**Kick-off memo: six-axis motion platform**

We are starting a six-axis Stewart motion platform. Builders of driving simulators, motion seats and equipment tests will bolt their cockpit or specimen on top. Their halls are indoors, dry and dusty, and offer electricity only, with no oil or compressed air. We expect 40 machines a year, built to order. It is a mid-priced product: cost matters, but not ahead of smooth motion.

**Motion and load**
- Payload 500 kg, centred up to 500 mm above the deck, with peaks of 0.5 g.
- From mid-position, one axis at a time: 200 mm each way sideways and fore-and-aft, 110 mm up and down, 30° of yaw.
- Roll and pitch of 20° each way with the payload centred 300 mm up, and 14° at 500 mm.
- Heave at 200 mm/s.
- No knock that a rider can feel when the load reverses.
- It stays up when the power fails, and an overrun ends softly.

**Limits**
- At most 1,400 mm square on the floor at rest. Standing surface no higher than 1,050 mm in mid-position. At most 350 kg without the control cabinet.
- 230 V, with 2.4 kW of rated motor power in all.
- 10,000 running hours before an overhaul. Whatever needs yearly attention is reached in place with hand tools.

**Interfaces**
- Payload: eight M10 threads round a 500 mm square, 250 mm apart.
- Cabinet (a separate project): two cables with size 16B heavy-duty connectors, one for power and one for signals.
- Floor: concrete, which may be drilled.

**Making it**
We are a machine-building job shop. Forty a year will not pay for casting or forging tools, and two fitters with a hoist assemble everything.

**Design reasoning**

**What one leg has to do**

Payload and deck weigh about 5,140 N. With the legs 61° above level, each holds 5,140 / (6 × sin 61°) = 980 N at rest. The hard cases are tilt and sway. Resolving the forces on six legs, I estimate up to 2.5 kN on one leg at the tilts asked. A 0.5 g sway with the payload 500 mm up gives between 1.2 kN of pull and 3.2 kN of push. So every joint sees its load reverse.

I put the lower joints on a 555 mm radius and the upper ones on 265 mm, in pairs turned 60° to each other. In mid-position a leg is 798 mm long between pivots. Moving 200 mm sideways stretches one leg by 111 mm, and dropping 110 mm shortens all six by 94 mm. A stroke of 250 mm, 109 in and 141 out, covers both. The hexapod stands 30 mm off the base's middle, because a centred one would put a bearing block's corner 6 mm over the plate's edge.

**Folding the drive back**

With no oil or air, each leg is an electric screw cylinder. 2.4 kW over six legs means 400 W motors of 1.27 N m. Driving a 5 mm lead directly, such a motor gives 1.27 × 2π × 0.85 / 0.005 = 1,360 N, too little for the tilted load. It needs 2:1. In line, the 120 mm motor, a gearbox of about 60 and a coupling of about 50 would lengthen the leg by some 160 mm and lift the deck to about 1,100 mm, over the limit. So the motor stands beside the barrel, 99 mm off, and drives the screw through an 18:36 toothed belt, 20 mm wide.

That gives 2,700 N rated and 9,500 N peak. At 6,000 rpm the leg moves at 6,000 / 2 × 5 / 60 = 250 mm/s, with half the rated thrust. The motor's 1.5 N m brake holds 1.5 × 2 × 2π / 0.005 = 3,770 N, which a ball screw needs, since it runs back under load. In each pair the motors lie on the outer sides, and one cylinder turned half round serves both hands.

The 16 × 5 screw is held at its foot by two preloaded 7201 B bearings, back to back. Its nut carries a 32 mm chromed C45 rod. The nut's carrier runs on PTFE strips and the rod in a bronze bush, and an acetal key stops the carrier turning. The barrel is an extruded aluminium cylinder profile: bore, keyway and switch slots come with it, and we saw, mill and tap it.

**Pivots that reach far and do not rattle**

Ball-jointed rod ends would be cheapest. But in a 20° pitch a leg stands up to 51° off the deck's normal, more than they swing. I use universal joints at both ends, on 30202 tapered roller bearings, with the last shim of each pivot lapped to a slight preload. At peak thrust two bearings share 9,500 N, so their static safety is 14.6 / 4.75 = 3.1 square on; I estimate about 2 at 27° of swing.

Two universal joints and a keyed rod leave a leg one freedom short. Leaving out the key would let the nut spin with the screw. So the rod's end holds a swivel with two thrust bearings, one for push and one for pull, which a lock nut preloads with about 1 kN.

Blocks, crosses, pins and clevises are C45, milled or turned. One bearing block serves base and deck, 24 to a machine, so its fixtures pay even at our volume. Each joint's blocks are lined up on a ground bar, screwed down, then reamed together with their plate for dowels.

**Base, deck and covers**

The base is a laser-cut steel plate, 1,200 square and 15 thick: 1.2 × 1.2 × 0.015 × 7,850 = 170 kg. At 20 mm it would weigh 57 kg more, and an estimated 300 kg machine would pass the limit. It stands on eight bought M20 feet. The deck is 10 mm aluminium with a bonded tread, to keep moving mass down. The belt box, drive plate, bearing housing and front cap are milled from 6061, and ducts and socket box are folded sheet. The lower buffer gets a simple one-cavity rubber mould, and the tread is struck on a turret press. There are no castings of our own.

**Eighteen cables, one way out**

Each leg has a power, an encoder and a signal cable. They hang in a free loop of drag-chain cable and enter a duct on the base through a grommet. In the ducts they gather into two 22 mm looms, drop through a rubber-lined window and end in two 16B sockets under the rear edge. The ducts' side slots are open below, so a duct lifts off without unplugging anything.

**Assembly and service**

The lower joints are built on the bench and set on their dowels, and an open belt box is screwed onto each clevis from inside. The finished cylinder, with its drive plate and motor, is lowered into that box. The deck plate hangs in the hoist while one leg at a time is bolted to it from below; the tread comes last.

A belt is gauged through a covered window in the box's floor. With the deck propped, it comes out through a second window at the box's end. With all legs 7.7 mm in, each nut's grease nipple stands behind a plugged port in its barrel.

**Where an overrun ends**

The limit switches lie 8.5 mm beyond the stroke, and the rubber buffers 12 mm beyond the switches; a quick stop takes 8 mm. The lower buffer should take 30 J, against about 20 J from a leg at top speed. What the upper one takes, at half the height, has to be worked out.

**Check against the brief**

The model still lacks the screw brakes with their belt sensors, the upper pivots' switches, the yaw limit and the closer fits of ball nut and key that are called for below.

- Payload and 0.5 g: 3.2 kN of push against 9.5 kN of peak thrust; to be tested. With the deck to one side I expect feet to lift from about 0.35 g, so they must be anchored. The upper trunnions' fatigue safety is an estimated 3 with the deck centred, but only 1.2 at 50° of yaw. That is too little under a rider, so the controller has to stop yaw at the 30° asked, a limit that its load chart doesn't have yet. Before release the safety has to be worked out for all poses left.
- Sideways and fore-and-aft: met, 245 mm. Heave: met, 127 mm down and 157 up. Yaw: met; 30° takes 73 mm of a leg's 141.
- Roll and pitch: an estimated 22° at 300 mm and 16° at 500; to be tested under load.
- Heave speed: met, at least 270 mm/s.
- No knock: to be tested. Pivots, swivel and screw bearings are preloaded, but the ball nut's own play remains, and so does the key's: 8.3 - 7.94 = 0.36 mm in its keyway. Before release the nut needs balls sized to take up its play, and the key a closer fit.
- Staying up: met for a power failure, since each brake's 3,770 N exceeds the 2,500 N that the controller allows a leg at rest; catching a moving deck is to be tested. Missed for a broken belt, because the brake is on the motor. Belts must be inspected. Before release each screw also needs its own spring-applied brake, to hold the same 3,770 N, and a sensor that drops it and stops the other five legs when the belt fails. Its catch has to be tested, and it will lengthen the leg, because the room under the pulley is the belt's way out.
- Soft overrun: to be tested for one leg running away from mid-position. Missed when legs stand at opposite ends of their strokes: the upper pivots would need up to 70° and meet metal just past 45°. Only the controller's pose limit prevents that, so no leg may be jogged alone. Before release each upper pivot needs a switch, independent of the controller, that cuts the drives and drops the brakes before metal meets; its angle has to be worked out. It need not cost any motion asked: at 30° of yaw, the worst of them, an 871 mm leg runs 283 mm along its upper blocks' axis, so the pivot swings asin(283 / 871) = 19°.
- Footprint: met, 1,200 × 1,257 mm, since two belt boxes overhang the base's sides; the cabinet's plugs are not counted. Standing surface: met, 921 mm, which leaves 129 mm for the screw brakes. Mass: about 300 kg by estimate, to be weighed.
- 230 V and 2.4 kW: met, 6 × 400 W at 230 V.
- 10,000 hours: to be tested; I estimate 15,000 for the screw bearings at a mean of 1.2 kN. The ball screw, belts and sliding guides still need their own sums.
- Yearly service in place: met for checking the belts and greasing the nuts; changing a belt needs the deck propped. For its screw bearings a cylinder comes off.
- Payload threads and connectors: met, eight M10 at 250 mm round a 500 mm square, and two 16B sockets.
- Dust: rod wipers, sealed bearings and covered belt boxes are there to keep it out; to be tested.
- Two fitters with a hoist: to be tried on the first machine.
- Price: not costed; parts and hours must be priced at 40 a year before release.

design.py (build123d, millimetres) builds the pieces and their assembly, and ends with product, the parts list, where each made piece names the folder of its shop programs. Its other words: bodies: what moves as one, the first standing still; joins: how the copies of a body hold; joints: a tree, each at 0 in the pose drawn; stops: copies that meet at the end of a range; loops: pins that close a linkage; couples: gears, screws, belts and cables; cables: drawn only; order: each copy with the way it comes from, and how far; show: about six seconds of the product at work; carries: the load of its use; yearly: how many are made in a year; spec: the ratings, loads, sizes and flows of such a product; drives: what moves each axis; tools: tool points with their payload; unit: two parts of one bought reducer or screw; tolerances: datums, sizes and fits that matter, by piece. Part 1 of 3:

FILE: design.py
"""Six-axis Stewart motion platform: six fold-back electric cylinders between a steel base and a tread deck, 500 kg."""

import math

from build123d import *


# ---------------------------------------------------------------- base, feet and ducts
BASE_W, BASE_T, BASE_CLIP, BASE_TOP = 1200, 15, 40, 130
BASE_TAP = 10
BASE_EDGE = 0.5  # chamfer on both sides of every laser cut, for the hand and the paint
BLOCK_SEAT, SEAT_DEPTH = (33, 80, 4), 0.5  # a milled, unpainted seat under each lower block
ANCHOR_D, ANCHOR_AT = 16, 488
BASE_EYE_AT, BASE_EYE_TURNS = 560, (70, 40, 70, 100)
FEET = [(x, side * y) for x, y in ((535, 285), (-535, 285), (0, 535), (358, 538)) for side in (-1, 1)]
FOOT_PAD_D, FOOT_STUD, FOOT_H, FOOT_HOLE, FOOT_NUT_H = 100, 20, 178, 22, 18
DUCT_W, DUCT_T, DUCT_BEND, DUCT_GAP = 80, 1.5, 1.5, 0.5
DUCT_ARM, DUCT_TAIL, DUCT_HEADING, DUCT_FORK = 415, 450, 120, 60  # the main duct runs from the front pair to the rear
DUCT_WINDOW, DUCT_WINDOW_R = (-12, 60, 28), 5  # from, to and height of the way into each branch
STANDOFF_H, STANDOFF_STUD = 35, 8
MAIN_STANDOFFS, BRANCH_STANDOFFS = (-398, -110, 236, 430), (130, 398)
BOND_WASHER, BOND_TEETH = (10, 5.3, 0.6), 11  # DIN 6798 A under each duct screw; it bites a bare seat, and earths the duct through its standoff
GROMMET_AT, GROMMET_HOLE, GROMMET_BORE, GROMMET_D = 380, 20, 15, 25
STRAP_AT, ARM_LANE = 348, 12  # a cable tie holds each leg's three cables behind their grommet
BUNDLE = 13
CABLE_TIE, TIE_EYE = (4.8, 1.3, (8, 10.6, 5.6)), (5.3, 1.9)  # strap and head; hole and thickness of the screw eye
LOOP_TIE = (3.6, 1.2, (6.4, 6.2, 4.6))
LOOP = ((360, 275, 38), (306, 250, 45), (333, 158, 50), (GROMMET_AT, 75, GROMMET_D / 2), (GROMMET_AT, DUCT_W / 2, GROMMET_D / 2))  # a leg's cables: along the arm, beside it, above the base
LOOP_BEND, FLEXING = 57, 7.5  # the loop hangs free between plugs and grommet, in drag-chain cable, which bends to so many diameters
DROP_AT, DROP = 372, (70, 66, 12)  # the window under the duct's tail, through which all cables drop into the socket box
TRIM_WALL, TRIM_LIP = 2.5, (5, 2)  # rubber channel round the window's edge
LOOM_D, LOOM_LANES, LOOM_BEND = 22, (18, -18), 30  # the cables pass it in two looms, power and signal
CLAMP_BAND, CLAMP_LINER, CLAMP_REACH = (12, 0.8), (14, 1.5), 22  # wide and thick; from the loom to the clamp's screw
DUCT_CLAMPS_AT, TRAY_CLAMP_AT = (262, 282), 100  # each loom is clamped before the window, and again so far from its socket
TRAY_AT, TRAY_W, TRAY_L, TRAY_H, TRAY_T, TRAY_FLANGE, TRAY_SCREWS = (-235, 410), 340, 290, 65, 2, 26, (320, 324)  # socket box under the rear edge
SOCKET_PITCH, SOCKET_CUT, SOCKET_SCREWS, SOCKET_FLANGE = 170, (86, 35), (103, 32), (113, 43, 4)  # size 16B bulkhead housings
SOCKET_H, SOCKET_BACK, LEVER_PIVOT, LEVER_GRIP, LEVER_HOOK = 29, 4, (30, -20), (64, -24), (36, -40)  # their two locking levers, drawn open
CLINCH_BODY, CLINCH_SHANK, CLINCH_H, CLINCH_DEPTH = {4: 7.9, 5: 8.7}, {4: 5.4, 5: 6.4}, 2, 0.9  # self-clinching nuts
EARTH_AT, EARTH_WASHER, EARTH_SPRING = 302, (10, 5.3, 1), (9.2, 5.1, 1.2)  # earth screw in the duct's tail, on bare metal
TERMINAL_RING, TERMINAL_BARREL, TERMINAL_SLEEVE = (9.5, 5.3, 0.8), (4, 6.5, 4.8), (4.9, 7.3, 10.5)  # barrel and sleeve: across, from, long

# ---------------------------------------------------------------- deck
DECK_W, DECK_T, DECK_CLIP, DECK_TOP = 750, 10, 38, 919
TREAD_T, TREAD_MARGIN, TREAD_PITCH, TREAD_ROWS = 1, 5, 20, 36
LUG_L, LUG_W, LUG_H, LUG_TURN = 11, 2.4, 1, 45  # flat top of each lug; the sheet is sold roll-embossed, and struck on the turret press here
DECK_EYES = ((-220, -350), (-350, -90), (350, 297))  # three hoisting threads round the deck's middle; two are blanked
PAYLOAD_THREAD, PAYLOAD_PITCH = 10, 250  # eight threads round a 500 square, each with a lug-free seat for a washer under the payload's foot

# ---------------------------------------------------------------- the hexapod
CENTRE_X = 30
PAIRS = (60, 180, 300)
BLOCK_H = 40  # from a bearing block's sole to its pivot
LOWER_R, LOWER_SPREAD, LOWER_H = 555, 7.8, BLOCK_H - SEAT_DEPTH  # joint circle, half the angle within a pair, pivot above the base
UPPER_R, UPPER_SPREAD, UPPER_H = 265, 14, BLOCK_H  # the same under the deck

# ---------------------------------------------------------------- universal joints
PIVOT_D, PIVOT_OD, PIVOT_B = 15, 35, 11.75  # tapered roller bearing 30202, 14.6 kN static, two back to back on each pivot
PIVOT_CUP, PIVOT_CONE = (27.1, 31.8, 10), (20.2, 25, 11)  # the outer ring's two bores and its width; the inner ring's two ribs and its width
SEAL_DISC_T, SEAL_DISC_LIPS = 0.3, (17.6, 33.8)  # a steel sealing disc on each side keeps its grease in
PIVOT_RELIEF = (30, 2.5)  # behind the seat's shoulder
PIVOT_SHIELD, PIVOT_NECK, PIVOT_ROOM = 20, 19, 1  # hole through a block, trunnion's neck, room between neck and sealing disc
NECK_ROOT, NECK_ROOM = 2, 1  # radius from a trunnion's neck into its cross, and the chamfer of the block's hole that clears it
SHIM_D, SHIM_BORE, SHIM_T = 14, 8, 0.5  # DIN 988 under each cap; the last of a pivot is measured in place and lapped to 0.01 to 0.02 of preload
CAP_D, CAP_T, CAP_LAND, CAP_LAND_D = 32, 5.5, 0.5, 21
CAP_PILOT = (15.1, 1)  # the shaft's end stands in the cap, and centres it and the outer sealing disc
PIVOT_TAP = 15
BLOCK_T, BLOCK_W, BLOCK_R = 29, 44, 12
BLOCK_FOOT_W, BLOCK_FOOT_T, BLOCK_ROOT, BLOCK_SCREWS = 76, 11, 4, (14, 63)
DOWEL_D, DOWEL_L, DOWEL_IN_BLOCK = 6, 20, 10
DOWEL_PILOT, DOWEL_TIGHT = 5, 5.98  # the plates' holes before and after they are reamed with the blocks: an m6 pin is tight in the plate, and a push fit in the block
BLOCK_DOWELS = [(0, -18), (0, 18)]  # two keep each block square to its pivot
LOWER_SPAN, UPPER_SPAN, CROSS_GAP = 37, 50, 1  # from a joint's middle to its blocks
CROSS_W, CROSS_D = 34, 44
FRAME_W, FRAME_H, FRAME_D, FRAME_WINDOW = 53, 44, 66, (84, 24, 6.5)
FRAME_FLARE = 3  # at both mouths of the window, for the rod eye's swing
CLEVIS_W, CLEVIS_GAP, CLEVIS_ROOF, CLEVIS_TOP, CLEVIS_PLATE, CLEVIS_ROOT = 64, 35, 46, 58, 76, 8.5
CLEVIS_PILOT, CLEVIS_SCREWS, CLEVIS_SINK = (30, 3), (56, 23), 3.5  # the screws' heads lie below the belt box's floor
PIN_FLAT, SET_SCREW_L = (8, 1, 3), 8  # the set screw's flat on a pin: wide, deep, and the radius in which it runs out at both ends

# ---------------------------------------------------------------- belt drive
CENTRES = 99
BOX_FROM, BOX_TO, BOX_W, BOX_H, BOX_R = -148, 50, 84, 54, 2
BOX_FLOOR, ROOM_FROM, ROOM_TO, ROOM_W, ROOM_R = 10, -138, 36, 64, 10.5
PLATE_T, PLATE_WEB, PLATE_SINK = 14, 7, 5.5
BOX_CORNER_SCREWS = [(x, y) for x in (-141, 43) for y in (-35, 35)]
BOX_MIDDLE_SCREWS = [(-50, -37), (-50, 37)]
BOX_TAP, JUNCTION_TAP = 14, 7
HATCH_AT, HATCH = -90, (90, 58, 10.5)  # window in the floor, through which the belt is gauged and the motor's pulley is drawn
LID, LID_T, LID_SCREWS, LID_TAP = (100, 82, 3), 1.5, (70, 73), 8
END_WINDOW, END_LID, END_LID_SCREWS = 44, (78, 52, 3), 66  # at the spindle's end: the belt is slid off its pulley here, and passes under it
JACK_L, JACK_SINK = 25, 3.5  # an M3 in the drive plate's end draws the motor's nut plate outward to tension the belt
MOTOR_W, MOTOR_L, MOTOR_FLANGE, MOTOR_BODY, MOTOR_SHIELD, MOTOR_CAP_D, MOTOR_CAP_SEAM = 60, 120, 7, 66, 92, 48, 104
MOTOR_PILOT, MOTOR_PCD, MOTOR_SHAFT, MOTOR_SHAFT_L, MOTOR_SLIDE = 50, 70, 14, 30, 2.5  # 60 mm servo flange
RATING_PLATE, RATING_AT = (22, 30, 0.3, 1), 36
POWER_AT, ENCODER_AT, SOCKET_OUT, PLUG_L = 38, 106, 10, 36
PLUG_GRIP, ELBOW_AT, ELBOW_L = 7, 50, 38
GLAND_L, BOOT_L = 7, 14  # each plug ends in a gland that grips the cable's sheath, and a rubber boot that spreads its bending
POWER_D, ENCODER_D, SIGNAL_D, EARTH_D = 7, 6, 4, 3.5
NUT_PLATE_W, NUT_PLATE_T, NUT_PLATE_R, NUT_PLATE_HOLE = 62, 6, 8, 40
MOTOR_TEETH, SCREW_TEETH, BELT_TEETH, PITCH, BELT_W, PITCH_LINE = 18, 36, 67, 5, 20, 0.57  # HTD 5M
PULLEY_FLANGE, PULLEY_FACE = (33, 1.5), 22
PULLEY_Z, PULLEY_SINK, SCREW_END, SCREW_END_TAP, WASHER_D, WASHER_T = 89, 6, 94.5, 10, 18, 4
SPINDLE_SINK, SUNK_HEAD = 5, 2.24  # washer and countersunk screw lie in the spindle's pulley, which leaves the belt 22 above the floor
MOTOR_SHOULDER, SCREW_SHOULDER = 122, 119
MOTOR_KEY, SCREW_KEY = (5, 20, 109), (3, 22, 107)  # DIN 6885 A, tight (P9) in shaft and hub: size, length, middle; 79 MPa on the spindle's at peak torque
JUNCTION, JUNCTION_AT, JUNCTION_EAR = (50, 18, 26), (8, 85), 20
LABEL, LABEL_AT = (36, 44, 0.5, 4), 88

# ---------------------------------------------------------------- cylinder
HOUSING_W, HOUSING_H, HOUSING_R = 66, 48, 6
HOUSING_PILOT, HOUSING_STEP, HOUSING_THROAT = (40, 3), 2, 27
FIXED_D, FIXED_OD, FIXED_B = 12, 32, 10  # two matched 7201 B, back to back; the lock nut closes their inner rings to the preload ground into them
FIXED_RINGS = (18.4, 25, 27)  # inner ring's outside; outer ring's bore at its back and its face
SLEEVE_L, SEAL_OD, SEAL_W, SEAL_SEAT = 13, 26, 7, 9  # a lip seal on a hardened sleeve keeps the screw's grease from bearings and belt
LOCKNUT_D, LOCKNUT_H = 21, 8
COVER_T, COVER_GAP, COVER_BORE, COVER_PCD, COVER_TAP = 8, 0.8, 18, 40, 11  # the gap under the flange stays open on the narrowest matched pair (ISO 492)
COVER_ROOM, COVER_SINK = 50.5, 5  # the cover's flange lies in a recess of the housing
LOWER_BUFFER, UPPER_BUFFER = (44, 20, 20), (46, 34, 10)  # 90 Shore A; the lower takes 30 J in 8 mm, of 11 before screw heads meet
BUFFER_NOTCH, BUFFER_FOOT = 10.5, (7.4, 4)  # its notches clear the carrier's screw heads, and narrow below to sit on the cover's
BARREL_W, BARREL_L, BARREL_R, TIE = 64, 396, 6, 48
BORE, KEYWAY_W, KEYWAY_TO, BARREL_TAP = 50, 8.3, 28, 20  # cylinder profile, its bore drawn to H11
GROOVE_AT, GROOVE_W, GROOVE_DEPTH = 23, 3, 2
SLOT_AT, SLOT_D, SLOT_MOUTH, SLOT_DEPTH = 13, 4.2, 3, 2.6
GREASE_AT, GREASE_PLUG, PLUG_HEAD = 150, 8, (11, 2)
NIPPLE, NIPPLE_HEAD, GREASE_THREAD_L, GREASE_WAY = 6, (7, 3), 6, 3  # DIN 3405 A in the ball nut's flange; a pointed nozzle of 6 reaches it through the port
BREATHER_AT, BREATHER_L = 15, 4  # behind the motor, into the idle keyway, which joins both sides of the carrier
SWITCH_L, LEAD_D = 22, 2.5
SWITCHES = ((1, 81), (-1, 348))  # slot (-1 is the motor's side) and height on the barrel
CLIPS = ((1, 20), (-1, 20), (-1, 169), (-1, 289))
CLIP_GRIP = 0.4  # the rubber is this much wider than its slot
FRONT_W, FRONT_H, FRONT_R, FRONT_BOSS, FRONT_SINK = 74, 22, 6, (48, 6), 6.5
FRONT_PILOT, BUSH_OD, BUSH_L, WIPER_OD, WIPER_H = 4, 38, 26, 40, 4
WIPER_LIP, WIPER_GRIP = 7, 0.3
SCREW_D, LEAD, SCREW_L, DRIVE_D, TIP_D, TIP_L = 16, 5, 385, 10, 10, 11
NUT_D, NUT_L, NUT_FLANGE, NUT_FLANGE_T, NUT_FLATS, NUT_PCD = 28, 50, 48, 10, 40, 38  # DIN 69051 nut
TIP_GUIDE_L, TIP_PLAY = 8, 0.5  # in the rod's bore, which is reamed true to the rod's spigot
CARRIER_D, CARRIER_L, CARRIER_TAP = 49, 58, 12
STRIP_D, STRIP_T, STRIP_W, STRIPS_AT = 49.8, 1.5, 10, (2, 46)
MAGNET_D, MAGNET_BORE, MAGNET_W, MAGNET_AT = 48, 43, 5, 33.5
KEY_W, KEY_L, KEY_H, KEY_SEAT, KEY_AT = 8, 18, 7, 20.5, 22.5
ROD_D, ROD_BORE, ROD_L, CHROME = 32, 22, 340, 0.015
WORK_STROKE = 250  # the stock stroke that fits between the limit switches
ROD_THREAD, COLLAR_THREAD, FINE, THREAD_L, RELIEF = 28, 27, 1.5, 16, (3, 1.1)
COLLAR_H, COLLAR_DROP = 25, 38
PUSH_BEARING, PULL_BEARING = (12, 26, 11), (10, 24, 10)  # 51101 above the swivel housing's web and 51100 below it: bore, outside, balls
THRUST_H, THRUST_BALL = 9, 25.4 * 3 / 16
SWIVEL_BORE, SWIVEL_BUSH_L, SWIVEL_BUSH_SUNK = 14, 10, 1.5  # composite bushes
SWIVEL_NUT = (18, 8)  # drawn up to 2 N m and locked: it preloads the two thrust bearings against each other with 1 kN
EYE_R, EYE_W, EYE_NECK = 17, 22, 20
EYE_FLANGE, EYE_SEAT, EYE_PITCH, EYE_RELIEF = 26.6, 44, 1, (2, 0.75)
EYE_RING, EYE_GROOVE = (24, 1.5), (24.5, 2, 41)  # O-ring in the eye's flange; its groove: across, wide, below the eye's middle
SPANNER_HOLE = (5, 4, 5)  # across, deep, above the rod

# ---------------------------------------------------------------- fits and threads
LEAD_IN, PILOT_PLAY, RUN_PLAY, PRESS = 0.5, 0.04, 0.06, 0.06
EDGE = 0.3  # the break of a cut edge
PIVOT_BORE = PIVOT_OD - 0.03  # P7 for the outer rings, in their thin-walled seats
COARSE = {3: 0.5, 4: 0.7, 5: 0.8, 6: 1, 8: 1.25, 10: 1.5, 20: 2.5}
CLEAR = {3: 3.4, 4: 4.5, 5: 5.5, 6: 6.6, 10: 11}
SINK = {3: 6, 5: 9.5, 6: 11}

UP = (Align.CENTER, Align.CENTER, Align.MIN)
DOWN = (Align.CENTER, Align.CENTER, Align.MAX)
FLIP = Rot(180, 0, 0)


# ================================================================ geometry of the legs
def polar(radius, angle, z):
    return Vector(CENTRE_X + radius * math.cos(math.radians(angle)), radius * math.sin(math.radians(angle)), z)


DECK_UNDER = DECK_TOP - DECK_T
HANDS = [hand for _ in PAIRS for hand in (-1, 1)]  # the side that the motor is on, seen from outside
LOWER = [polar(LOWER_R, pair + hand * LOWER_SPREAD, BASE_TOP + LOWER_H) for pair in PAIRS for hand in (-1, 1)]
UPPER = [polar(UPPER_R, pair + hand * (60 - UPPER_SPREAD), DECK_UNDER - UPPER_H) for pair in PAIRS for hand in (-1, 1)]
LEG_L = (UPPER[0] - LOWER[0]).length
ALONG = [(b - a).normalized() for a, b in zip(LOWER, UPPER)]
ACROSS = [u.cross(Vector(0, 0, 1)).normalized() for u in ALONG]
INBOARD = [u.cross(x) for u, x in zip(ALONG, ACROSS)]
LEGS = [Location(Plane(a, x, u)) for a, x, u in zip(LOWER, ACROSS, ALONG)]  # z along the leg, -y outboard
CYLINDERS = [leg * Rot(0, 0, 90 + 90 * hand) for leg, hand in zip(LEGS, HANDS)]  # the motor on -x
TIPS = [leg * Pos(0, 0, LEG_L) for leg in LEGS]
SEATS = [Location(Plane(a, x, (0, 0, 1))) for a, x in zip(LOWER, ACROSS)]
HEADS = [Location(Plane(b, x, (0, 0, 1))) for b, x in zip(UPPER, ACROSS)]
SIDES = (Rot(0, 0, 0), Rot(0, 0, 180))

# heights along a leg, from its lower cross
PLATE_Z = CLEVIS_TOP + BOX_H
HOUSING_Z = PLATE_Z + PLATE_T
WEB_Z = HOUSING_Z - PLATE_WEB
FIXED_Z = HOUSING_Z + HOUSING_STEP
SLEEVE_Z = FIXED_Z + 2 * FIXED_B
SCREW_Z = SLEEVE_Z + SLEEVE_L
BARREL_Z = HOUSING_Z + HOUSING_H
FRONT_Z = BARREL_Z + BARREL_L
COLLAR_Z = LEG_L - COLLAR_DROP - COLLAR_H
ROD_Z = COLLAR_Z - ROD_L
CARRIER_Z = ROD_Z - CARRIER_L
BUFFER_Z = BARREL_Z + COVER_T - COVER_SINK
THRUST_Z = LEG_L - EYE_SEAT - THRUST_H
PULL_Z = COLLAR_Z - THREAD_L

# a leg's travel from the pose as drawn: the controller's stroke, 8 more to a limit switch, and 12 from there to a buffer; a quick stop from top speed takes 8
SWITCHES_TRIP = [BARREL_Z + height - (CARRIER_Z + MAGNET_AT + MAGNET_W / 2) for _, height in SWITCHES]
STROKE = [(sum(SWITCHES_TRIP) + side * WORK_STROKE) / 2 for side in (-1, 1)]
BUFFERS_MEET = [BUFFER_Z + LOWER_BUFFER[2] - (CARRIER_Z - NUT_FLANGE_T), FRONT_Z - FRONT_PILOT - UPPER_BUFFER[2] - ROD_Z]
GREASING = BARREL_Z + GREASE_AT - (CARRIER_Z - NUT_FLANGE_T / 2)  # the controller's service pose: every nipple stands behind its port

MOTOR_SCREWS = MOTOR_PCD / math.sqrt(2)
NUT_SCREWS = NUT_PCD / math.sqrt(2)
COVER_SCREWS = COVER_PCD / math.sqrt(2)
PIVOT_SEAT = PIVOT_B + 2 * SEAL_DISC_T
CAP_RECESS = CAP_PILOT[1] + SHIM_T
LOOM_Z = LOOM_D / 2 + CLAMP_LINER[1] + CLAMP_BAND[1]
THRUST_D, EYE_THREAD = PUSH_BEARING[0], PULL_BEARING[0]
DUCT_H = STANDOFF_H + DUCT_T
GROMMET_Z = GROMMET_D / 2
BUNDLE_Y, BUNDLE_Z = BUNDLE / 2 + CABLE_TIE[2][2] + TIE_EYE[0], (BUNDLE + CABLE_TIE[1] + CABLE_TIE[2][0]) / 2  # from a tie's screw


def grid(dx, dy, x=0):
    return [(x + i * dx / 2, j * dy / 2) for i in (-1, 1) for j in (-1, 1)]


def each(frames, *places):
    return [frame * place for frame in frames for place in places]


def xy(place):
    return place.position.X, place.position.Y


def spots(points, z):
    return [Pos(x, y, z) for x, y in points]


def from_below(points, z):
    return each(spots(points, z), FLIP)


LOWER_BLOCKS = each(SEATS, *(side * Pos(LOWER_SPAN + BLOCK_T / 2, 0, -BLOCK_H) for side in SIDES))
UPPER_BLOCKS = each(HEADS, *(side * Pos(UPPER_SPAN + BLOCK_T / 2, 0, BLOCK_H) * FLIP for side in SIDES))  # two to a leg
BLOCK_BOLTS = each(LOWER_BLOCKS, *spots(grid(*BLOCK_SCREWS), BLOCK_FOOT_T))
DECK_BOLTS = each(UPPER_BLOCKS, *spots(grid(*BLOCK_SCREWS), BLOCK_FOOT_T))
BASE_PINS = each(LOWER_BLOCKS, *spots(BLOCK_DOWELS, DOWEL_IN_BLOCK - DOWEL_L))
DECK_PINS = each(UPPER_BLOCKS, *spots(BLOCK_DOWELS, DOWEL_IN_BLOCK - DOWEL_L))
MAIN_DUCT, RIGHT_DUCT, LEFT_DUCT = (Pos(CENTRE_X, 0, BASE_TOP) * Rot(0, 0, DUCT_HEADING + turn) for turn in (0, -DUCT_FORK, DUCT_FORK))
STANDOFFS = each([MAIN_DUCT], *(Pos(x, 0, 0) for x in MAIN_STANDOFFS)) + each([RIGHT_DUCT, LEFT_DUCT], *(Pos(x, 0, 0) for x in BRANCH_STANDOFFS))
DROP_PLACE = MAIN_DUCT * Pos(DROP_AT, 0, 0)
TRAY = Pos(*TRAY_AT, BASE_TOP - BASE_T)
TRAY_BOLTS = each([TRAY], *(spot * FLIP for spot in spots(grid(*TRAY_SCREWS), -TRAY_T)))
TRAY_SOCKETS = [Pos(side * SOCKET_PITCH / 2, TRAY_L / 2, -TRAY_H / 2) * Rot(90, 0, 0) for side in (-1, 1)]
SOCKETS = each([TRAY], *TRAY_SOCKETS)
SOCKET_BOLTS = each(SOCKETS, *(spot * FLIP for spot in spots(grid(*SOCKET_SCREWS), -SOCKET_FLANGE[2])))
DUCT_CLAMPS = [MAIN_DUCT * Pos(x, lane, 0) * Rot(0, 0, math.copysign(90, -lane)) * Pos(CLAMP_REACH, 0, 0) for x, lane in zip(DUCT_CLAMPS_AT, LOOM_LANES)]
TRAY_CLAMPS = [Pos(side * SOCKET_PITCH / 2 + CLAMP_REACH, TRAY_L / 2 - TRAY_CLAMP_AT, TRAY_T - TRAY_H) for side in (-1, 1)]
CLAMPS = DUCT_CLAMPS + each([TRAY], *TRAY_CLAMPS)  # at their screws
BASE_EYES = [(-BASE_EYE_AT, -BASE_EYE_AT), (BASE_EYE_AT, -BASE_EYE_AT), (BASE_EYE_AT, BASE_EYE_AT), (-BASE_EYE_AT, BASE_EYE_AT)]
ARMS = [Pos(CENTRE_X, 0, BASE_TOP) * Rot(0, 0, pair) for pair in PAIRS]
GROMMETS = each(ARMS, *(Pos(GROMMET_AT, hand * DUCT_W / 2, GROMMET_Z) * Rot(-90 * hand, 0, 0) for hand in (-1, 1)))
STRAPS = each(ARMS, *(Pos(STRAP_AT, hand * (ARM_LANE + BUNDLE_Y), 0) * Rot(0, 0, 90 + 90 * hand) for hand in (-1, 1)))
EARTH = MAIN_DUCT * Pos(EARTH_AT, 0, 0)
LOOPS = [[(ARMS[n // 2] * Pos(x, hand * y, z)).position for x, y, z in LOOP] for n, hand in enumerate(HANDS)]


# ================================================================ features that many pieces share
def hole(d, depth, lead_in=0.0):
    """A hole down from the current places, with a chamfer at its mouth."""
    Cylinder(d / 2, depth, align=DOWN, mode=Mode.SUBTRACT)
    if lead_in:
        Cone(d / 2, d / 2 + lead_in, lead_in, align=DOWN, mode=Mode.SUBTRACT)


def tapped(d, depth):
    """A blind coarse thread; its core runs two pitches deeper."""
    hole(d, depth)
    hole(d - COARSE[d], depth + 2 * COARSE[d])


def pivot_seat():
    hole(PIVOT_BORE, PIVOT_SEAT, LEAD_IN)
    hole(PIVOT_RELIEF[0], PIVOT_SEAT + PIVOT_RELIEF[1])


def spigot(d, height):
    """A pilot that stands on the current places, with its lead-in."""
    Cylinder(d / 2, height - LEAD_IN, align=UP)
    with Locations((0, 0, height - LEAD_IN)):
        Cone(d / 2, d / 2 - LEAD_IN, LEAD_IN, align=UP)


def section(points):
    """Half the section of a round piece, from (diameter, height) corners."""
    with BuildSketch(Plane.XZ) as half:
        Polygon(*[(d / 2, z) for d, z in points], align=None)
    return half.sketch


def turned(points):
    with BuildPart() as piece:
        revolve(section(points), Axis.Z)
    return piece.part


def ring(outer, inner, height):
    with BuildPart() as piece:
        with BuildSketch():
            Circle(outer / 2)
            Circle(inner / 2, mode=Mode.SUBTRACT)
        extrude(amount=height)
    return piece.part


def clipped_square(width, clip):
    a, b = width / 2, width / 2 - clip
    return [(-b, -a), (b, -a), (a, -b), (a, b), (b, a), (-b, a), (-a, b), (-a, -b)]


# ================================================================ base
def make_base_plate():
    with BuildPart() as plate:
        with BuildSketch():
            Polygon(*clipped_square(BASE_W, BASE_CLIP), align=None)
            with Locations(*FEET):
                Circle(FOOT_HOLE / 2, mode=Mode.SUBTRACT)
            with GridLocations(2 * ANCHOR_AT, 2 * ANCHOR_AT, 2, 2):
                Circle(ANCHOR_D / 2, mode=Mode.SUBTRACT)
            with Locations(xy(DROP_PLACE)):
                RectangleRounded(*DROP, rotation=DUCT_HEADING, mode=Mode.SUBTRACT)
        extrude(amount=-BASE_T)
        chamfer(plate.faces().filter_by(Plane.XY).edges(), BASE_EDGE)
        with BuildSketch():
            with Locations(*(Pos(0, 0, SEAT_DEPTH - BASE_TOP) * block for block in LOWER_BLOCKS)):
                RectangleRounded(*BLOCK_SEAT)
        extrude(amount=-SEAT_DEPTH, mode=Mode.SUBTRACT)
        with Locations(*from_below(map(xy, BLOCK_BOLTS), -BASE_T)):
            hole(6, BASE_T, EDGE)
        with Locations(*from_below(map(xy, BASE_PINS), -BASE_T)):
            hole(DOWEL_TIGHT, BASE_T, EDGE)
        with Locations(*map(xy, [*STANDOFFS, *STRAPS, *DUCT_CLAMPS, EARTH])):
            tapped(5, BASE_TAP)
        with Locations(*from_below(BASE_EYES, -BASE_T)):
            hole(10, BASE_T, EDGE)
        with Locations(*from_below(map(xy, TRAY_BOLTS), -BASE_T)):
            tapped(5, BASE_TAP)
    return plate.part


TRAY_BEND = 2 * TRAY_T  # outside


def make_socket_box():
    """A hat section along x, with the sockets in its +y wall and a flap folded up at each end."""
    t, wall, brim, end = TRAY_T, TRAY_L / 2, TRAY_L / 2 + TRAY_FLANGE, TRAY_W / 2
    with BuildPart() as flap:
        with BuildSketch(Plane.XZ):
            with Locations((-TRAY_BEND, TRAY_BEND)):
                Circle(TRAY_BEND)
                Circle(t, mode=Mode.SUBTRACT)
                Rectangle(TRAY_BEND, TRAY_BEND, align=(Align.MIN, Align.MAX), mode=Mode.INTERSECT)
            with Locations((0, TRAY_BEND)):
                Rectangle(t, TRAY_H - TRAY_BEND - DUCT_GAP, align=(Align.MAX, Align.MIN))
        extrude(amount=wall - TRAY_BEND, both=True)
        root = flap.faces().sort_by(Axis.X)[0].edges()
        rim = flap.faces().filter_by(Plane.XZ) + flap.faces().filter_by(Plane.XY)
        chamfer([edge for edge in rim.edges() if edge not in root and not math.isclose(edge.length, t)], EDGE)  # the blank's rim is brushed round, and drawn as a chamfer
    with BuildPart() as box:
        with BuildSketch(Plane.YZ) as hat:
            Rectangle(2 * brim, t, align=(Align.CENTER, Align.MAX))
            Rectangle(TRAY_L, TRAY_H, align=(Align.CENTER, Align.MAX))
            Rectangle(TRAY_L - 2 * t, TRAY_H - t, align=(Align.CENTER, Align.MAX), mode=Mode.SUBTRACT)
            for y, z, radius in ((wall, -TRAY_H, TRAY_BEND), (wall - t, t - TRAY_H, t), (wall - t, 0, TRAY_BEND), (wall, -t, t)):
                fillet([v for v in hat.vertices() if math.dist((abs(v.X), v.Y), (y, z)) < 0.01], radius)
        extrude(amount=end, both=True)
        rim = box.faces().filter_by(Plane.YZ) + box.faces().group_by(lambda face: abs(face.center().Y))[-1]
        chamfer([edge for edge in rim.edges() if not math.isclose(edge.length, t)], EDGE)
        with Locations(*(side * Pos(end, 0, -TRAY_H) for side in SIDES)):
            Box(2 * TRAY_BEND, TRAY_L, TRAY_BEND, align=UP, mode=Mode.SUBTRACT)
            add(flap.part)
        with GridLocations(*TRAY_SCREWS, 2, 2):
            hole(CLEAR[5], t)
        with Locations(*TRAY_CLAMPS):
            hole(CLINCH_SHANK[5], t)
        with BuildSketch(*TRAY_SOCKETS):
            RectangleRounded(*SOCKET_CUT, 3)
            with GridLocations(*SOCKET_SCREWS, 2, 2):
                Circle(CLINCH_SHANK[4] / 2)
        extrude(amount=t, mode=Mode.SUBTRACT)
    return box.part


def duct_channel(start, end, closed):
    """A channel along x, open below, with a flap folded down at each end named in closed."""
    bend = DUCT_BEND + DUCT_T
    with BuildPart() as channel:
        with BuildSketch(Plane.YZ.offset(start)) as outline:
            with Locations((0, DUCT_GAP)):
                Rectangle(DUCT_W, DUCT_H - DUCT_GAP, align=(Align.CENTER, Align.MIN))
            Rectangle(DUCT_W - 2 * DUCT_T, STANDOFF_H, align=(Align.CENTER, Align.MIN), mode=Mode.SUBTRACT)
            fillet(outline.vertices().group_by(Axis.Y)[-1], bend)
            fillet([v for v in outline.vertices() if abs(v.Y - STANDOFF_H) < 0.01], DUCT_BEND)
        extrude(amount=end - start)
        for x in closed:
            with Locations(Pos(x, 0, DUCT_H) * Rot(0, 0, 0 if x == end else 180)):
                Box(2 * bend, DUCT_W, bend, align=DOWN, mode=Mode.SUBTRACT)
                add(duct_flap())
    return channel.part


def duct_flap():
    bend = DUCT_BEND + DUCT_T
    with BuildPart() as flap:
        with BuildSketch(Plane.XZ):
            with Locations((-bend, -bend)):
                Circle(bend)
                Circle(DUCT_BEND, mode=Mode.SUBTRACT)
                Rectangle(bend, bend, align=(Align.MIN, Align.MIN), mode=Mode.INTERSECT)
            with Locations((0, -bend)):
                Rectangle(DUCT_T, DUCT_H - DUCT_GAP - bend, align=(Align.MAX, Align.MAX))
        extrude(amount=DUCT_W / 2 - bend, both=True)
    return flap.part


def duct_holes(grommet_x, standoffs):
    """The grommets' slots are open below, so that a duct lifts off its cables."""
    with BuildSketch(Plane.XZ) as slot:
        with Locations((grommet_x, 0)):
            SlotCenterToCenter(2 * GROMMET_Z, GROMMET_HOLE, rotation=90)
    extrude(slot.sketch, DUCT_W, both=True, mode=Mode.SUBTRACT)
    with Locations(*[(x, 0, DUCT_H) for x in standoffs]):
        hole(CLEAR[5], DUCT_T)


def make_main_duct():
    start, end, height = DUCT_WINDOW
    with BuildPart() as duct:
        add(duct_channel(-DUCT_ARM, DUCT_TAIL, (-DUCT_ARM, DUCT_TAIL)))
        duct_holes(-GROMMET_AT, MAIN_STANDOFFS)
        with BuildSketch(Plane.XZ):
            with Locations(((start + end) / 2, 0)):
                RectangleRounded(end - start, 2 * height, DUCT_WINDOW_R)
        extrude(amount=DUCT_W, both=True, mode=Mode.SUBTRACT)
    return duct.part


def mitre(y):
    """Where a branch meets the main duct's wall, y off its middle line."""
    return (DUCT_W / 2 + DUCT_GAP + y * math.cos(math.radians(DUCT_FORK))) / math.sin(math.radians(DUCT_FORK))


DUCT_FLAT = DUCT_W / 2 - DUCT_BEND - DUCT_T
MITRE_SHORT, MITRE_LONG = mitre(DUCT_W / 2), mitre(-DUCT_FLAT)


def make_right_duct():
    with BuildPart() as duct:
        add(duct_channel(MITRE_LONG, DUCT_ARM, (DUCT_ARM,)))
        duct_holes(GROMMET_AT, BRANCH_STANDOFFS)
        with BuildSketch():
            Polygon((MITRE_LONG, -DUCT_FLAT), (MITRE_SHORT, DUCT_FLAT), (MITRE_SHORT, DUCT_W), (0, DUCT_W), (0, -DUCT_FLAT), align=None)
        extrude(amount=DUCT_W, mode=Mode.SUBTRACT)
    return duct.part


def make_left_duct():
    with BuildPart() as duct:
        add(mirror(make_right_duct(), Plane.XZ, mode=Mode.PRIVATE))
    return duct.part


# ================================================================ universal joints
def make_block():
    """The same on the base and under the deck."""
    with BuildPart() as block:
        with BuildSketch(Plane.YZ) as outline:
            Rectangle(BLOCK_FOOT_W, BLOCK_FOOT_T, align=(Align.CENTER, Align.MIN))
            Rectangle(BLOCK_W, BLOCK_H + BLOCK_W / 2, align=(Align.CENTER, Align.MIN))
            fillet([v for v in outline.vertices().group_by(Axis.Y)[1] if abs(v.X) < BLOCK_W / 2 + 1], BLOCK_ROOT)
            fillet(outline.vertices().group_by(Axis.Y)[-1], BLOCK_R)
        extrude(amount=BLOCK_T / 2, both=True)
        with Locations(Pos(BLOCK_T / 2, 0, BLOCK_H) * Rot(0, 90, 0)):
            pivot_seat()
        with Locations(Pos(-BLOCK_T / 2, 0, BLOCK_H) * Rot(0, -90, 0)):
            hole(PIVOT_SHIELD, BLOCK_T, NECK_ROOM)
        with Locations(FLIP), Locations(*BLOCK_DOWELS):
            hole(DOWEL_D, DOWEL_IN_BLOCK + 2, LEAD_IN)
        with Locations(*spots(grid(*BLOCK_SCREWS), BLOCK_FOOT_T)):
            hole(CLEAR[6], BLOCK_FOOT_T)
    return block.part


def trunnion(span, body):
    """One end of a cross as (diameter, distance from its middle), from the tip inward."""
    tip = span + BLOCK_T + CAP_PILOT[1]
    shoulder = span + BLOCK_T - PIVOT_SEAT - PIVOT_ROOM
    return [(PIVOT_D - 2 * LEAD_IN, tip), (PIVOT_D, tip - LEAD_IN), (PIVOT_D, shoulder), (PIVOT_NECK, shoulder), (PIVOT_NECK, span - CROSS_GAP), (body, span - CROSS_GAP)]


def cross_blank(span, body):
    end = trunnion(span, body)
    tip = end[0][1]
    with BuildPart() as blank:
        with BuildSketch() as half:
            Polygon((tip, 0), *[(x, d / 2) for d, x in end], *[(-x, d / 2) for d, x in reversed(end)], (-tip, 0), align=None)
            fillet([v for v in half.vertices() if math.dist((abs(v.X), v.Y), (span - CROSS_GAP, PIVOT_NECK / 2)) < 0.01], NECK_ROOT)
        revolve(axis=Axis.X)
        with Locations(*(side * Pos(tip, 0, 0) * Rot(0, 90, 0) for side in SIDES)):
            tapped(6, PIVOT_TAP)
    return blank.part


def pin_bore(width, top):
    """The reamed hole for a pivot pin along y, and the thread of the set screw that holds it."""
    with Locations(*(side * Pos(0, width / 2, 0) * Rot(-90, 0, 0) for side in SIDES)):
        hole(PIVOT_D, width / 2, LEAD_IN)
    with Locations((0, 0, top)):
        hole(6, top)


def make_lower_cross():
    with BuildPart() as cross:
        add(cross_blank(LOWER_SPAN, CROSS_D))
        Box(4 * LOWER_SPAN, CROSS_W, CROSS_W, mode=Mode.INTERSECT)
        pin_bore(CROSS_W, CROSS_W / 2)
    return cross.part


def make_upper_cross():
    with BuildPart() as cross:
        add(cross_blank(UPPER_SPAN, FRAME_D))
        Box(4 * UPPER_SPAN, FRAME_W, FRAME_H, mode=Mode.INTERSECT)
        with BuildSketch():
            RectangleRounded(*FRAME_WINDOW)
        extrude(amount=FRAME_H, both=True, mode=Mode.SUBTRACT)
        chamfer([edge for face in cross.faces().filter_by(Plane.XY) for mouth in face.inner_wires() for edge in mouth.edges()], FRAME_FLARE)
        with Locations(*(side * Pos(0, FRAME_W / 2, 0) * Rot(-90, 0, 0) for side in SIDES)):
            pivot_seat()
    return cross.part


def make_clevis():
    with BuildPart() as clevis:
        with BuildSketch(Plane.XZ) as outline:
            Circle(BLOCK_W / 2)
            Rectangle(BLOCK_W, CLEVIS_ROOF, align=(Align.CENTER, Align.MIN))
            with Locations((0, CLEVIS_ROOF)):
                Rectangle(CLEVIS_PLATE, CLEVIS_TOP - CLEVIS_ROOF, align=(Align.CENTER, Align.MIN))
            fillet([v for v in outline.vertices() if abs(v.Y - CLEVIS_ROOF) < 0.01 and abs(v.X) < BLOCK_W / 2 + 1], CLEVIS_ROOT)
        extrude(amount=CLEVIS_W / 2, both=True)
        with Locations((0, 0, CLEVIS_ROOF)):
            Box(CLEVIS_PLATE, CLEVIS_GAP, CLEVIS_ROOF + BLOCK_W, align=DOWN, mode=Mode.SUBTRACT)
        with Locations(*(side * Pos(0, CLEVIS_W / 2, 0) * Rot(-90, 0, 0) for side in SIDES)):
            pivot_seat()
        with Locations((0, 0, CLEVIS_TOP)):
            spigot(CLEVIS_PILOT[0] - PILOT_PLAY, CLEVIS_PILOT[1])
            with GridLocations(*CLEVIS_SCREWS, 2, 2):
                hole(6, CLEVIS_TOP - CLEVIS_ROOF)
    return clevis.part


def pin_half(width):
    return width / 2 + CAP_PILOT[1]


def pivot_pin(width):
    half, (flat, deep, run_out) = pin_half(width), PIN_FLAT
    with BuildPart() as pin:
        Cylinder(PIVOT_D / 2, 2 * half)
        chamfer(pin.edges().filter_by(GeomType.CIRCLE), LEAD_IN)
        with Locations(Pos(0, 0, half), Pos(0, 0, -half) * FLIP):
            tapped(6, PIVOT_TAP)
        with BuildSketch(Plane.YZ):
            with Locations((PIVOT_D / 2 - deep, 0)):
                RectangleRounded(PIVOT_D, flat + 2 * run_out, run_out, align=(Align.MIN, Align.CENTER))
        extrude(amount=PIVOT_D / 2, both=True, mode=Mode.SUBTRACT)
    return pin.part


def make_lower_pin():
    return pivot_pin(CLEVIS_W)


def make_upper_pin():
    return pivot_pin(FRAME_W)


CAP_OUTSIDE = [(CAP_LAND_D, 0), (CAP_LAND_D, CAP_LAND), (CAP_D, CAP_LAND), (CAP_D, CAP_T - 1), (CAP_D - 2, CAP_T)]


def make_pivot_cap():
    with BuildPart() as cap:
        revolve(section([(CLEAR[6], 0), *CAP_OUTSIDE, (CLEAR[6], CAP_T)]), Axis.Z)
        with Locations(FLIP):
            hole(CAP_PILOT[0], CAP_RECESS)
    return cap.part


# ================================================================ belt drive
def box_outline():
    with Locations(((BOX_FROM + BOX_TO) / 2, 0)):
        RectangleRounded(BOX_TO - BOX_FROM, BOX_W, BOX_R)


def box_room():
    with Locations(((ROOM_FROM + ROOM_TO) / 2, 0)):
        RectangleRounded(ROOM_TO - ROOM_FROM, ROOM_W, ROOM_R)


JUNCTION_SCREW = Pos(JUNCTION_AT[0], -BOX_W / 2, JUNCTION_AT[1] - JUNCTION_EAR - CLEVIS_TOP) * Rot(90, 0, 0)
BOX_END = Location(Plane((BOX_TO, 0, BOX_H - END_LID[1] / 2), (0, 1, 0), (1, 0, 0)))
END_SCREWS = [(side * END_LID_SCREWS / 2, 0) for side in (-1, 1)]


def make_belt_box():
    with BuildPart() as box:
        with BuildSketch():
            box_outline()
            with Locations((HATCH_AT, 0)):
                RectangleRounded(*HATCH, mode=Mode.SUBTRACT)
        extrude(amount=BOX_H)
        with BuildSketch(Plane.XY.offset(BOX_FLOOR)):
            box_room()
            Rectangle(BOX_TO, END_WINDOW, align=(Align.MIN, Align.CENTER))
        extrude(amount=BOX_H, mode=Mode.SUBTRACT)
        with Locations(*spots(grid(*CLEVIS_SCREWS), BOX_FLOOR)):
            hole(SINK[6], CLEVIS_SINK)
        with Locations(BOX_END), Locations(*END_SCREWS):
            tapped(3, LID_TAP)
        with Locations(*spots(BOX_CORNER_SCREWS + BOX_MIDDLE_SCREWS, BOX_H)):
            tapped(5, BOX_TAP)
        with Locations(FLIP):
            hole(CLEVIS_PILOT[0], CLEVIS_PILOT[1] + 1, LEAD_IN)
            with GridLocations(*CLEVIS_SCREWS, 2, 2):
                hole(CLEAR[6], BOX_FLOOR)
            with Locations(*grid(*LID_SCREWS, HATCH_AT)):
                tapped(3, LID_TAP)
        with Locations(*(side * JUNCTION_SCREW for side in SIDES)):  # on both faces, so that one box serves both hands
            tapped(3, JUNCTION_TAP)
    return box.part


def lid(outline, screws):
    with BuildPart() as cover:
        with BuildSketch():
            RectangleRounded(*outline)
            with Locations(*screws):
                Circle(CLEAR[3] / 2, mode=Mode.SUBTRACT)
        extrude(amount=LID_T)
    return cover.part


def make_belt_cover():
    return lid(LID, grid(*LID_SCREWS))


def make_end_cover():
    return lid(END_LID, END_SCREWS)


OUTWARD = Rot(0, -90, 0)  # z toward the motor's end
JACK = Pos(BOX_FROM, 0, PLATE_T - PLATE_WEB - NUT_PLATE_T / 2) * OUTWARD


def make_drive_plate():
    with BuildPart() as plate:
        with BuildSketch():
            box_outline()
            with Locations((-CENTRES, 0)):
                SlotCenterToCenter(2 * MOTOR_SLIDE, MOTOR_PILOT + 0.2, mode=Mode.SUBTRACT)
                with GridLocations(MOTOR_SCREWS, MOTOR_SCREWS, 2, 2):
                    SlotCenterToCenter(2 * MOTOR_SLIDE, CLEAR[5], mode=Mode.SUBTRACT)
        extrude(amount=PLATE_T)
        with BuildSketch():
            box_room()
        extrude(amount=PLATE_T - PLATE_WEB, mode=Mode.SUBTRACT)
        with Locations((0, 0, PLATE_T)):
            hole(HOUSING_PILOT[0], PLATE_T, LEAD_IN)
            with GridLocations(TIE, TIE, 2, 2):
                hole(CLEAR[6], PLATE_T)
            with Locations(*BOX_CORNER_SCREWS, *BOX_MIDDLE_SCREWS):
                hole(CLEAR[5], PLATE_T)
            with Locations(*BOX_CORNER_SCREWS):
                hole(SINK[5], PLATE_SINK)
        with Locations(JACK):
            hole(CLEAR[3], ROOM_FROM - BOX_FROM)
            hole(SINK[3], JACK_SINK)
    return plate.part


def make_motor_nut_plate():
    with BuildPart() as plate:
        with BuildSketch():
            RectangleRounded(NUT_PLATE_W, NUT_PLATE_W, NUT_PLATE_R)
            Circle(NUT_PLATE_HOLE / 2, mode=Mode.SUBTRACT)
        extrude(amount=NUT_PLATE_T)
        with Locations(*spots(grid(MOTOR_SCREWS, MOTOR_SCREWS), NUT_PLATE_T)):
            hole(5, NUT_PLATE_T)
        with Locations(Pos(-NUT_PLATE_W / 2, 0, NUT_PLATE_T / 2) * OUTWARD):
            hole(3, NUT_PLATE_W / 2)
    return plate.part


def make_pulley_washer():
    return ring(WASHER_D, CLEAR[5], WASHER_T)


def make_spindle_washer():
    with BuildPart() as washer:
        Cylinder(WASHER_D / 2, WASHER_T, align=UP)
        with Locations((0, 0, WASHER_T)):
            hole(CLEAR[4], WASHER_T, (SUNK_HEAD * 4 - CLEAR[4]) / 2)
    return washer.part


def tag(width, height, thick, corner):
    with BuildPart() as label:
        with BuildSketch():
            RectangleRounded(width, height, corner)
        extrude(amount=thick)
    return label.part


def make_label_plate():
    return tag(*LABEL)


# ================================================================ cylinder
def make_bearing_housing():
    with BuildPart() as housing:
        with BuildSketch():
            RectangleRounded(HOUSING_W, HOUSING_W, HOUSING_R)
        extrude(amount=HOUSING_H)
        with Locations(FLIP):
            spigot(HOUSING_PILOT[0] - PILOT_PLAY, HOUSING_PILOT[1])
        with Locations((0, 0, HOUSING_H)):
            hole(HOUSING_THROAT, HOUSING_H + HOUSING_PILOT[1])
            with GridLocations(TIE, TIE, 2, 2):
                hole(CLEAR[6], HOUSING_H)
            hole(COVER_ROOM, COVER_SINK)
        with Locations((0, 0, HOUSING_H - COVER_SINK)):
            hole(FIXED_OD, HOUSING_H - COVER_SINK - HOUSING_STEP, LEAD_IN)
            with GridLocations(COVER_SCREWS, COVER_SCREWS, 2, 2):
                tapped(4, COVER_TAP)
    return housing.part


COVER_NOSE, COVER_D = SLEEVE_Z - BARREL_Z + COVER_SINK, BORE - 0.2

COVER_OUTSIDE = [(FIXED_OD - PILOT_PLAY - 2 * LEAD_IN, COVER_NOSE), (FIXED_OD - PILOT_PLAY, COVER_NOSE + LEAD_IN), (FIXED_OD - PILOT_PLAY, COVER_GAP),
                 (COVER_D, COVER_GAP), (COVER_D, COVER_T - LEAD_IN), (COVER_D - 2 * LEAD_IN, COVER_T)]


def make_bearing_cover():
    """Its nose clamps the outer rings and holds the seal; its rim centres the barrel."""
    with BuildPart() as cover:
        revolve(section([(COVER_BORE, COVER_NOSE), *COVER_OUTSIDE, (COVER_BORE, COVER_T)]), Axis.Z)
        with Locations(Pos(0, 0, COVER_NOSE) * FLIP):
            hole(SEAL_OD, SEAL_SEAT, LEAD_IN)
        with Locations((0, 0, COVER_T)), GridLocations(COVER_SCREWS, COVER_SCREWS, 2, 2):
            hole(CLEAR[4], COVER_T)
    return cover.part


def make_lower_buffer():
    outer, _, height = LOWER_BUFFER
    with BuildPart() as buffer:
        add(ring(*LOWER_BUFFER))
        for circle, width, start in ((COVER_PCD, BUFFER_FOOT[0], 0), (NUT_PCD, BUFFER_NOTCH, BUFFER_FOOT[1])):
            with BuildSketch(Plane.XY.offset(start)):
                with PolarLocations((circle + outer) / 4, 4, start_angle=45):
                    SlotCenterToCenter((outer - circle) / 2, width)
            extrude(amount=height, mode=Mode.SUBTRACT)
    return buffer.part


def make_upper_buffer():
    return ring(*UPPER_BUFFER)


def barrel_section():
    with BuildSketch() as profile:
        RectangleRounded(BARREL_W, BARREL_W, BARREL_R)
        Circle(BORE / 2, mode=Mode.SUBTRACT)
        RectangleRounded(2 * KEYWAY_TO, KEYWAY_W, 0.4, mode=Mode.SUBTRACT)
        with GridLocations(TIE, TIE, 2, 2):  # screw ports at the core size of M6
            Circle((6 - COARSE[6]) / 2, mode=Mode.SUBTRACT)
        with PolarLocations(BARREL_W / 2, 4), Locations((0, -GROOVE_AT), (0, GROOVE_AT)):
            RectangleRounded(2 * GROOVE_DEPTH, GROOVE_W, 1, mode=Mode.SUBTRACT)
        with GridLocations(2 * SLOT_AT, BARREL_W - 2 * SLOT_DEPTH, 2, 2):  # C-slots for 4 mm cylinder switches
            Circle(SLOT_D / 2, mode=Mode.SUBTRACT)
        with GridLocations(2 * SLOT_AT, BARREL_W, 2, 2):
            Rectangle(SLOT_MOUTH, 2 * SLOT_DEPTH, mode=Mode.SUBTRACT)
    return profile.sketch


GREASE_PORT = Pos(0, -BARREL_W / 2, GREASE_AT) * Rot(90, 0, 0)
VENT_PORT = Pos(-BARREL_W / 2, 0, BREATHER_AT) * OUTWARD


def make_barrel():
    with BuildPart() as barrel:
        extrude(barrel_section(), BARREL_L)
        with Locations(FLIP, Pos(0, 0, BARREL_L)), GridLocations(TIE, TIE, 2, 2):
            hole(6, BARREL_TAP)
        with Locations(GREASE_PORT):
            hole(GREASE_PLUG, BARREL_W / 4)
        with Locations(VENT_PORT):
            hole(5, BARREL_W / 4)
    return barrel.part


def slot_filler(oversize=0.0):
    with BuildSketch() as profile:
        Circle((SLOT_D + oversize) / 2)
        Rectangle(SLOT_MOUTH + oversize, SLOT_DEPTH + 0.3, align=(Align.CENTER, Align.MAX))
    return profile.sketch


def clip_section():
    with BuildSketch() as profile:
        add(slot_filler(CLIP_GRIP))
        Circle(LEAD_D / 2 + 0.05, mode=Mode.SUBTRACT)
        Rectangle(LEAD_D - 1, SLOT_D, align=(Align.CENTER, Align.MIN), mode=Mode.SUBTRACT)
    return profile.sketch


def make_lead_clip():
    with BuildPart() as clip:
        extrude(clip_section(), SWITCH_L / 2, both=True)
    return clip.part


FRONT_PILOT_D, FRONT_THROAT = BORE - 0.2, ROD_D + 1


def make_front_cap():
    boss, boss_h = FRONT_BOSS
    with BuildPart() as cap:
        with BuildSketch():
            RectangleRounded(FRONT_W, FRONT_W, FRONT_R)
        extrude(amount=FRONT_H)
        with Locations(FLIP):
            spigot(FRONT_PILOT_D, FRONT_PILOT)
        with Locations((0, 0, FRONT_H)):
            spigot(boss, boss_h)
            with GridLocations(TIE, TIE, 2, 2):
                hole(CLEAR[6], FRONT_H)
                hole(SINK[6], FRONT_SINK)
        with Locations((0, 0, FRONT_H + boss_h)):
            hole(WIPER_OD, WIPER_H, LEAD_IN)
            hole(FRONT_THROAT, FRONT_H + boss_h)
        with Locations(Pos(0, 0, -FRONT_PILOT) * FLIP):
            hole(BUSH_OD, BUSH_L, LEAD_IN)
    return cap.part


def chamfered_tube(outer, inner, length):
    c = LEAD_IN
    return [(inner + 2 * c, 0), (outer - 2 * c, 0), (outer, c), (outer, length - c), (outer - 2 * c, length), (inner + 2 * c, length), (inner, length - c), (inner, c)]


BUSH_SIZES = (BUSH_OD + PRESS, ROD_D + RUN_PLAY, BUSH_L)  # its bore closes by 0.04 when it is pressed in
TIP_GUIDE_SIZES = (ROD_BORE - TIP_PLAY, TIP_D + 0.1, TIP_GUIDE_L - 0.2)


def make_rod_bush():
    return turned(chamfered_tube(*BUSH_SIZES))


def make_tip_guide():
    return turned(chamfered_tube(*TIP_GUIDE_SIZES))


CARRIER_GROOVES = [(STRIP_D - 2 * STRIP_T, z - 0.1, STRIP_W + 0.2) for z in STRIPS_AT] + [(MAGNET_BORE, MAGNET_AT - 0.1, MAGNET_W + 0.2)]


def make_carrier():
    with BuildPart() as carrier:
        revolve(section(chamfered_tube(CARRIER_D, NUT_D, CARRIER_L)), Axis.Z)
        for d, z, width in CARRIER_GROOVES:
            revolve(section([(d, z), (BORE, z), (BORE, z + width), (d, z + width)]), Axis.Z, mode=Mode.SUBTRACT)
        with Locations(FLIP), GridLocations(NUT_SCREWS, NUT_SCREWS, 2, 2):
            tapped(5, CARRIER_TAP)
        with BuildSketch(Plane.YZ.offset(KEY_SEAT)):
            with Locations((0, KEY_AT)):
                SlotOverall(KEY_L, KEY_W, rotation=90)
        extrude(amount=KEY_H, mode=Mode.SUBTRACT)
    return carrier.part


KEY_SIZES = (KEY_L - RUN_PLAY, KEY_W - RUN_PLAY)


def make_guide_key():
    with BuildPart() as key:
        with BuildSketch():
            SlotOverall(*KEY_SIZES)
        extrude(amount=KEY_H)
    return key.part


def threaded_end(d, length=THREAD_L, relief=RELIEF):
    """A male thread below z = 0 with its chamfer and relief, as (diameter, height) from the tip."""
    wide, deep = relief
    return [(d - 2 * deep, -length), (d, deep - length), (d, -wide), (d - 2 * deep, -wide), (d - 2 * deep, 0)]


ROD_OD, ROD_TAP = ROD_D - PILOT_PLAY - 2 * CHROME, THREAD_L + 3  # f7 once it is plated
ROD_CORE, ROD_ROOM = COLLAR_THREAD - FINE, THREAD_L + THRUST_H + 3  # the thread's core runs on past the lower thrust bearing


def make_rod():
    with BuildPart() as rod:
        revolve(section([(ROD_BORE, -THREAD_L), *threaded_end(ROD_THREAD), (ROD_OD, 0), (ROD_OD, ROD_L - LEAD_IN), (ROD_OD - 2 * LEAD_IN, ROD_L), (ROD_BORE, ROD_L)]), Axis.Z)
        with Locations((0, 0, ROD_L)):
            hole(COLLAR_THREAD, ROD_TAP, LEAD_IN)
            hole(ROD_CORE, ROD_ROOM)
    return rod.part


THRUST_ROOM, THRUST_SEAT = PUSH_BEARING[1] + 1, THRUST_Z - COLLAR_Z
COLLAR_OUTSIDE = [*threaded_end(COLLAR_THREAD), (ROD_D, 0), (ROD_D, COLLAR_H - 1.5), (ROD_D - 3, COLLAR_H)]


def make_swivel_housing():
    across, deep, height = SPANNER_HOLE
    with BuildPart() as collar:
        revolve(section([(0, -THREAD_L), *COLLAR_OUTSIDE, (0, COLLAR_H)]), Axis.Z)
        with Locations((0, 0, COLLAR_H)):
            hole(THRUST_ROOM, COLLAR_H - THRUST_SEAT, LEAD_IN)
        with Locations(Pos(0, 0, THRUST_SEAT), Pos(0, 0, -THREAD_L) * FLIP):
            hole(SWIVEL_BORE, COLLAR_H, LEAD_IN)
        with Locations(Pos(0, ROD_D / 2, height) * Rot(-90, 0, 0)):
            hole(across, deep)
    return collar.part


EYE_SHANK_D, EYE_LAND_D, EYE_LAND = THRUST_D - 0.03, THRUST_D + 0.01, 4  # f7 in the bushes, m5 in the upper shaft washer, which stays on the eye as it goes in
EYE_PILOT_D = EYE_THREAD - 0.02  # the lower shaft washer slides on this, clear of any shoulder, so that the nut reaches the balls
EYE_SHANK = LEG_L - PULL_Z - 1  # from the eye's middle to the end of its shank, then of that pilot
EYE_PILOT, EYE_THREAD_L = EYE_SHANK + THRUST_H, SWIVEL_NUT[1] + 2
EYE_STEM = [*[(d, z - EYE_PILOT) for d, z in threaded_end(EYE_THREAD, EYE_THREAD_L, EYE_RELIEF)], (EYE_PILOT_D, -EYE_PILOT), (EYE_PILOT_D, -EYE_SHANK),
            (EYE_SHANK_D, 2 * LEAD_IN - EYE_SHANK), (EYE_SHANK_D, -EYE_SEAT - EYE_LAND), (EYE_LAND_D, -EYE_SEAT - EYE_LAND), (EYE_LAND_D, -EYE_SEAT),
            (EYE_FLANGE, -EYE_SEAT), (EYE_FLANGE, -COLLAR_DROP), (EYE_NECK, (EYE_FLANGE - EYE_NECK) / 2 - COLLAR_DROP)]


def make_rod_eye():
    root, wide, below = EYE_GROOVE
    with BuildPart() as eye:
        revolve(section([(0, EYE_STEM[0][1]), *EYE_STEM, (EYE_NECK, 0), (0, 0)]), Axis.Z)
        with Locations((0, 0, -below - wide / 2)):
            add(ring(THRUST_ROOM, root, wide), mode=Mode.SUBTRACT)
        Sphere(EYE_R)
        with Locations(*(side * Pos(0, EYE_W / 2, 0) for side in SIDES)):
            Box(2 * EYE_R, EYE_R, 2 * EYE_R, align=(Align.CENTER, Align.MIN, Align.CENTER), mode=Mode.SUBTRACT)
        with Locations((0, 0, EYE_R)):
            Box(EYE_R * 2, EYE_R * 2, 2, mode=Mode.SUBTRACT)
        pin_bore(EYE_W, EYE_R)
    return eye.part


# ================================================================ deck
DECK_DOWELS = [(x - CENTRE_X, y) for x, y in map(xy, DECK_PINS)]
DECK_SCREWS = [(x - CENTRE_X, y) for x, y in map(xy, DECK_BOLTS)]
PAYLOAD_HOLES = [(i * PAYLOAD_PITCH, j * PAYLOAD_PITCH) for i in (-1, 0, 1) for j in (-1, 0, 1) if i or j]
TREAD_OUTLINE = clipped_square(DECK_W - 2 * TREAD_MARGIN, DECK_CLIP - 3)


def make_deck_plate():
    with BuildPart() as deck:
        with BuildSketch():
            Polygon(*clipped_square(DECK_W, DECK_CLIP), align=None)
        extrude(amount=DECK_T)
        chamfer(deck.faces().filter_by(Plane.XY).edges(), EDGE)
        with Locations(*spots(DECK_DOWELS, DECK_T)):
            hole(DOWEL_TIGHT, DECK_T, EDGE)
        with Locations(*spots(DECK_SCREWS, DECK_T), *from_below(DECK_EYES, 0)):  # each thread is countersunk where its mouth lies open
            hole(6, DECK_T, EDGE)
        with Locations(*spots(PAYLOAD_HOLES, DECK_T), *from_below(PAYLOAD_HOLES, 0)):
            hole(PAYLOAD_THREAD, DECK_T, EDGE)
    return deck.part


def tread_row(row):
    """The lugs of one row as (x, y, angle); they leave room at the clipped corners and round the holes."""
    y = (row - (TREAD_ROWS - 1) / 2) * TREAD_PITCH
    lugs = [((k - (TREAD_ROWS - 1) / 2) * TREAD_PITCH, y, LUG_TURN if (k + row) % 2 else -LUG_TURN) for k in range(TREAD_ROWS)]
    return [lug for lug in lugs if abs(lug[0]) + abs(y) < DECK_W - DECK_CLIP - TREAD_PITCH and all(math.dist(lug[:2], at) > TREAD_PITCH * 0.9 for at in [*DECK_EYES, *PAYLOAD_HOLES])]
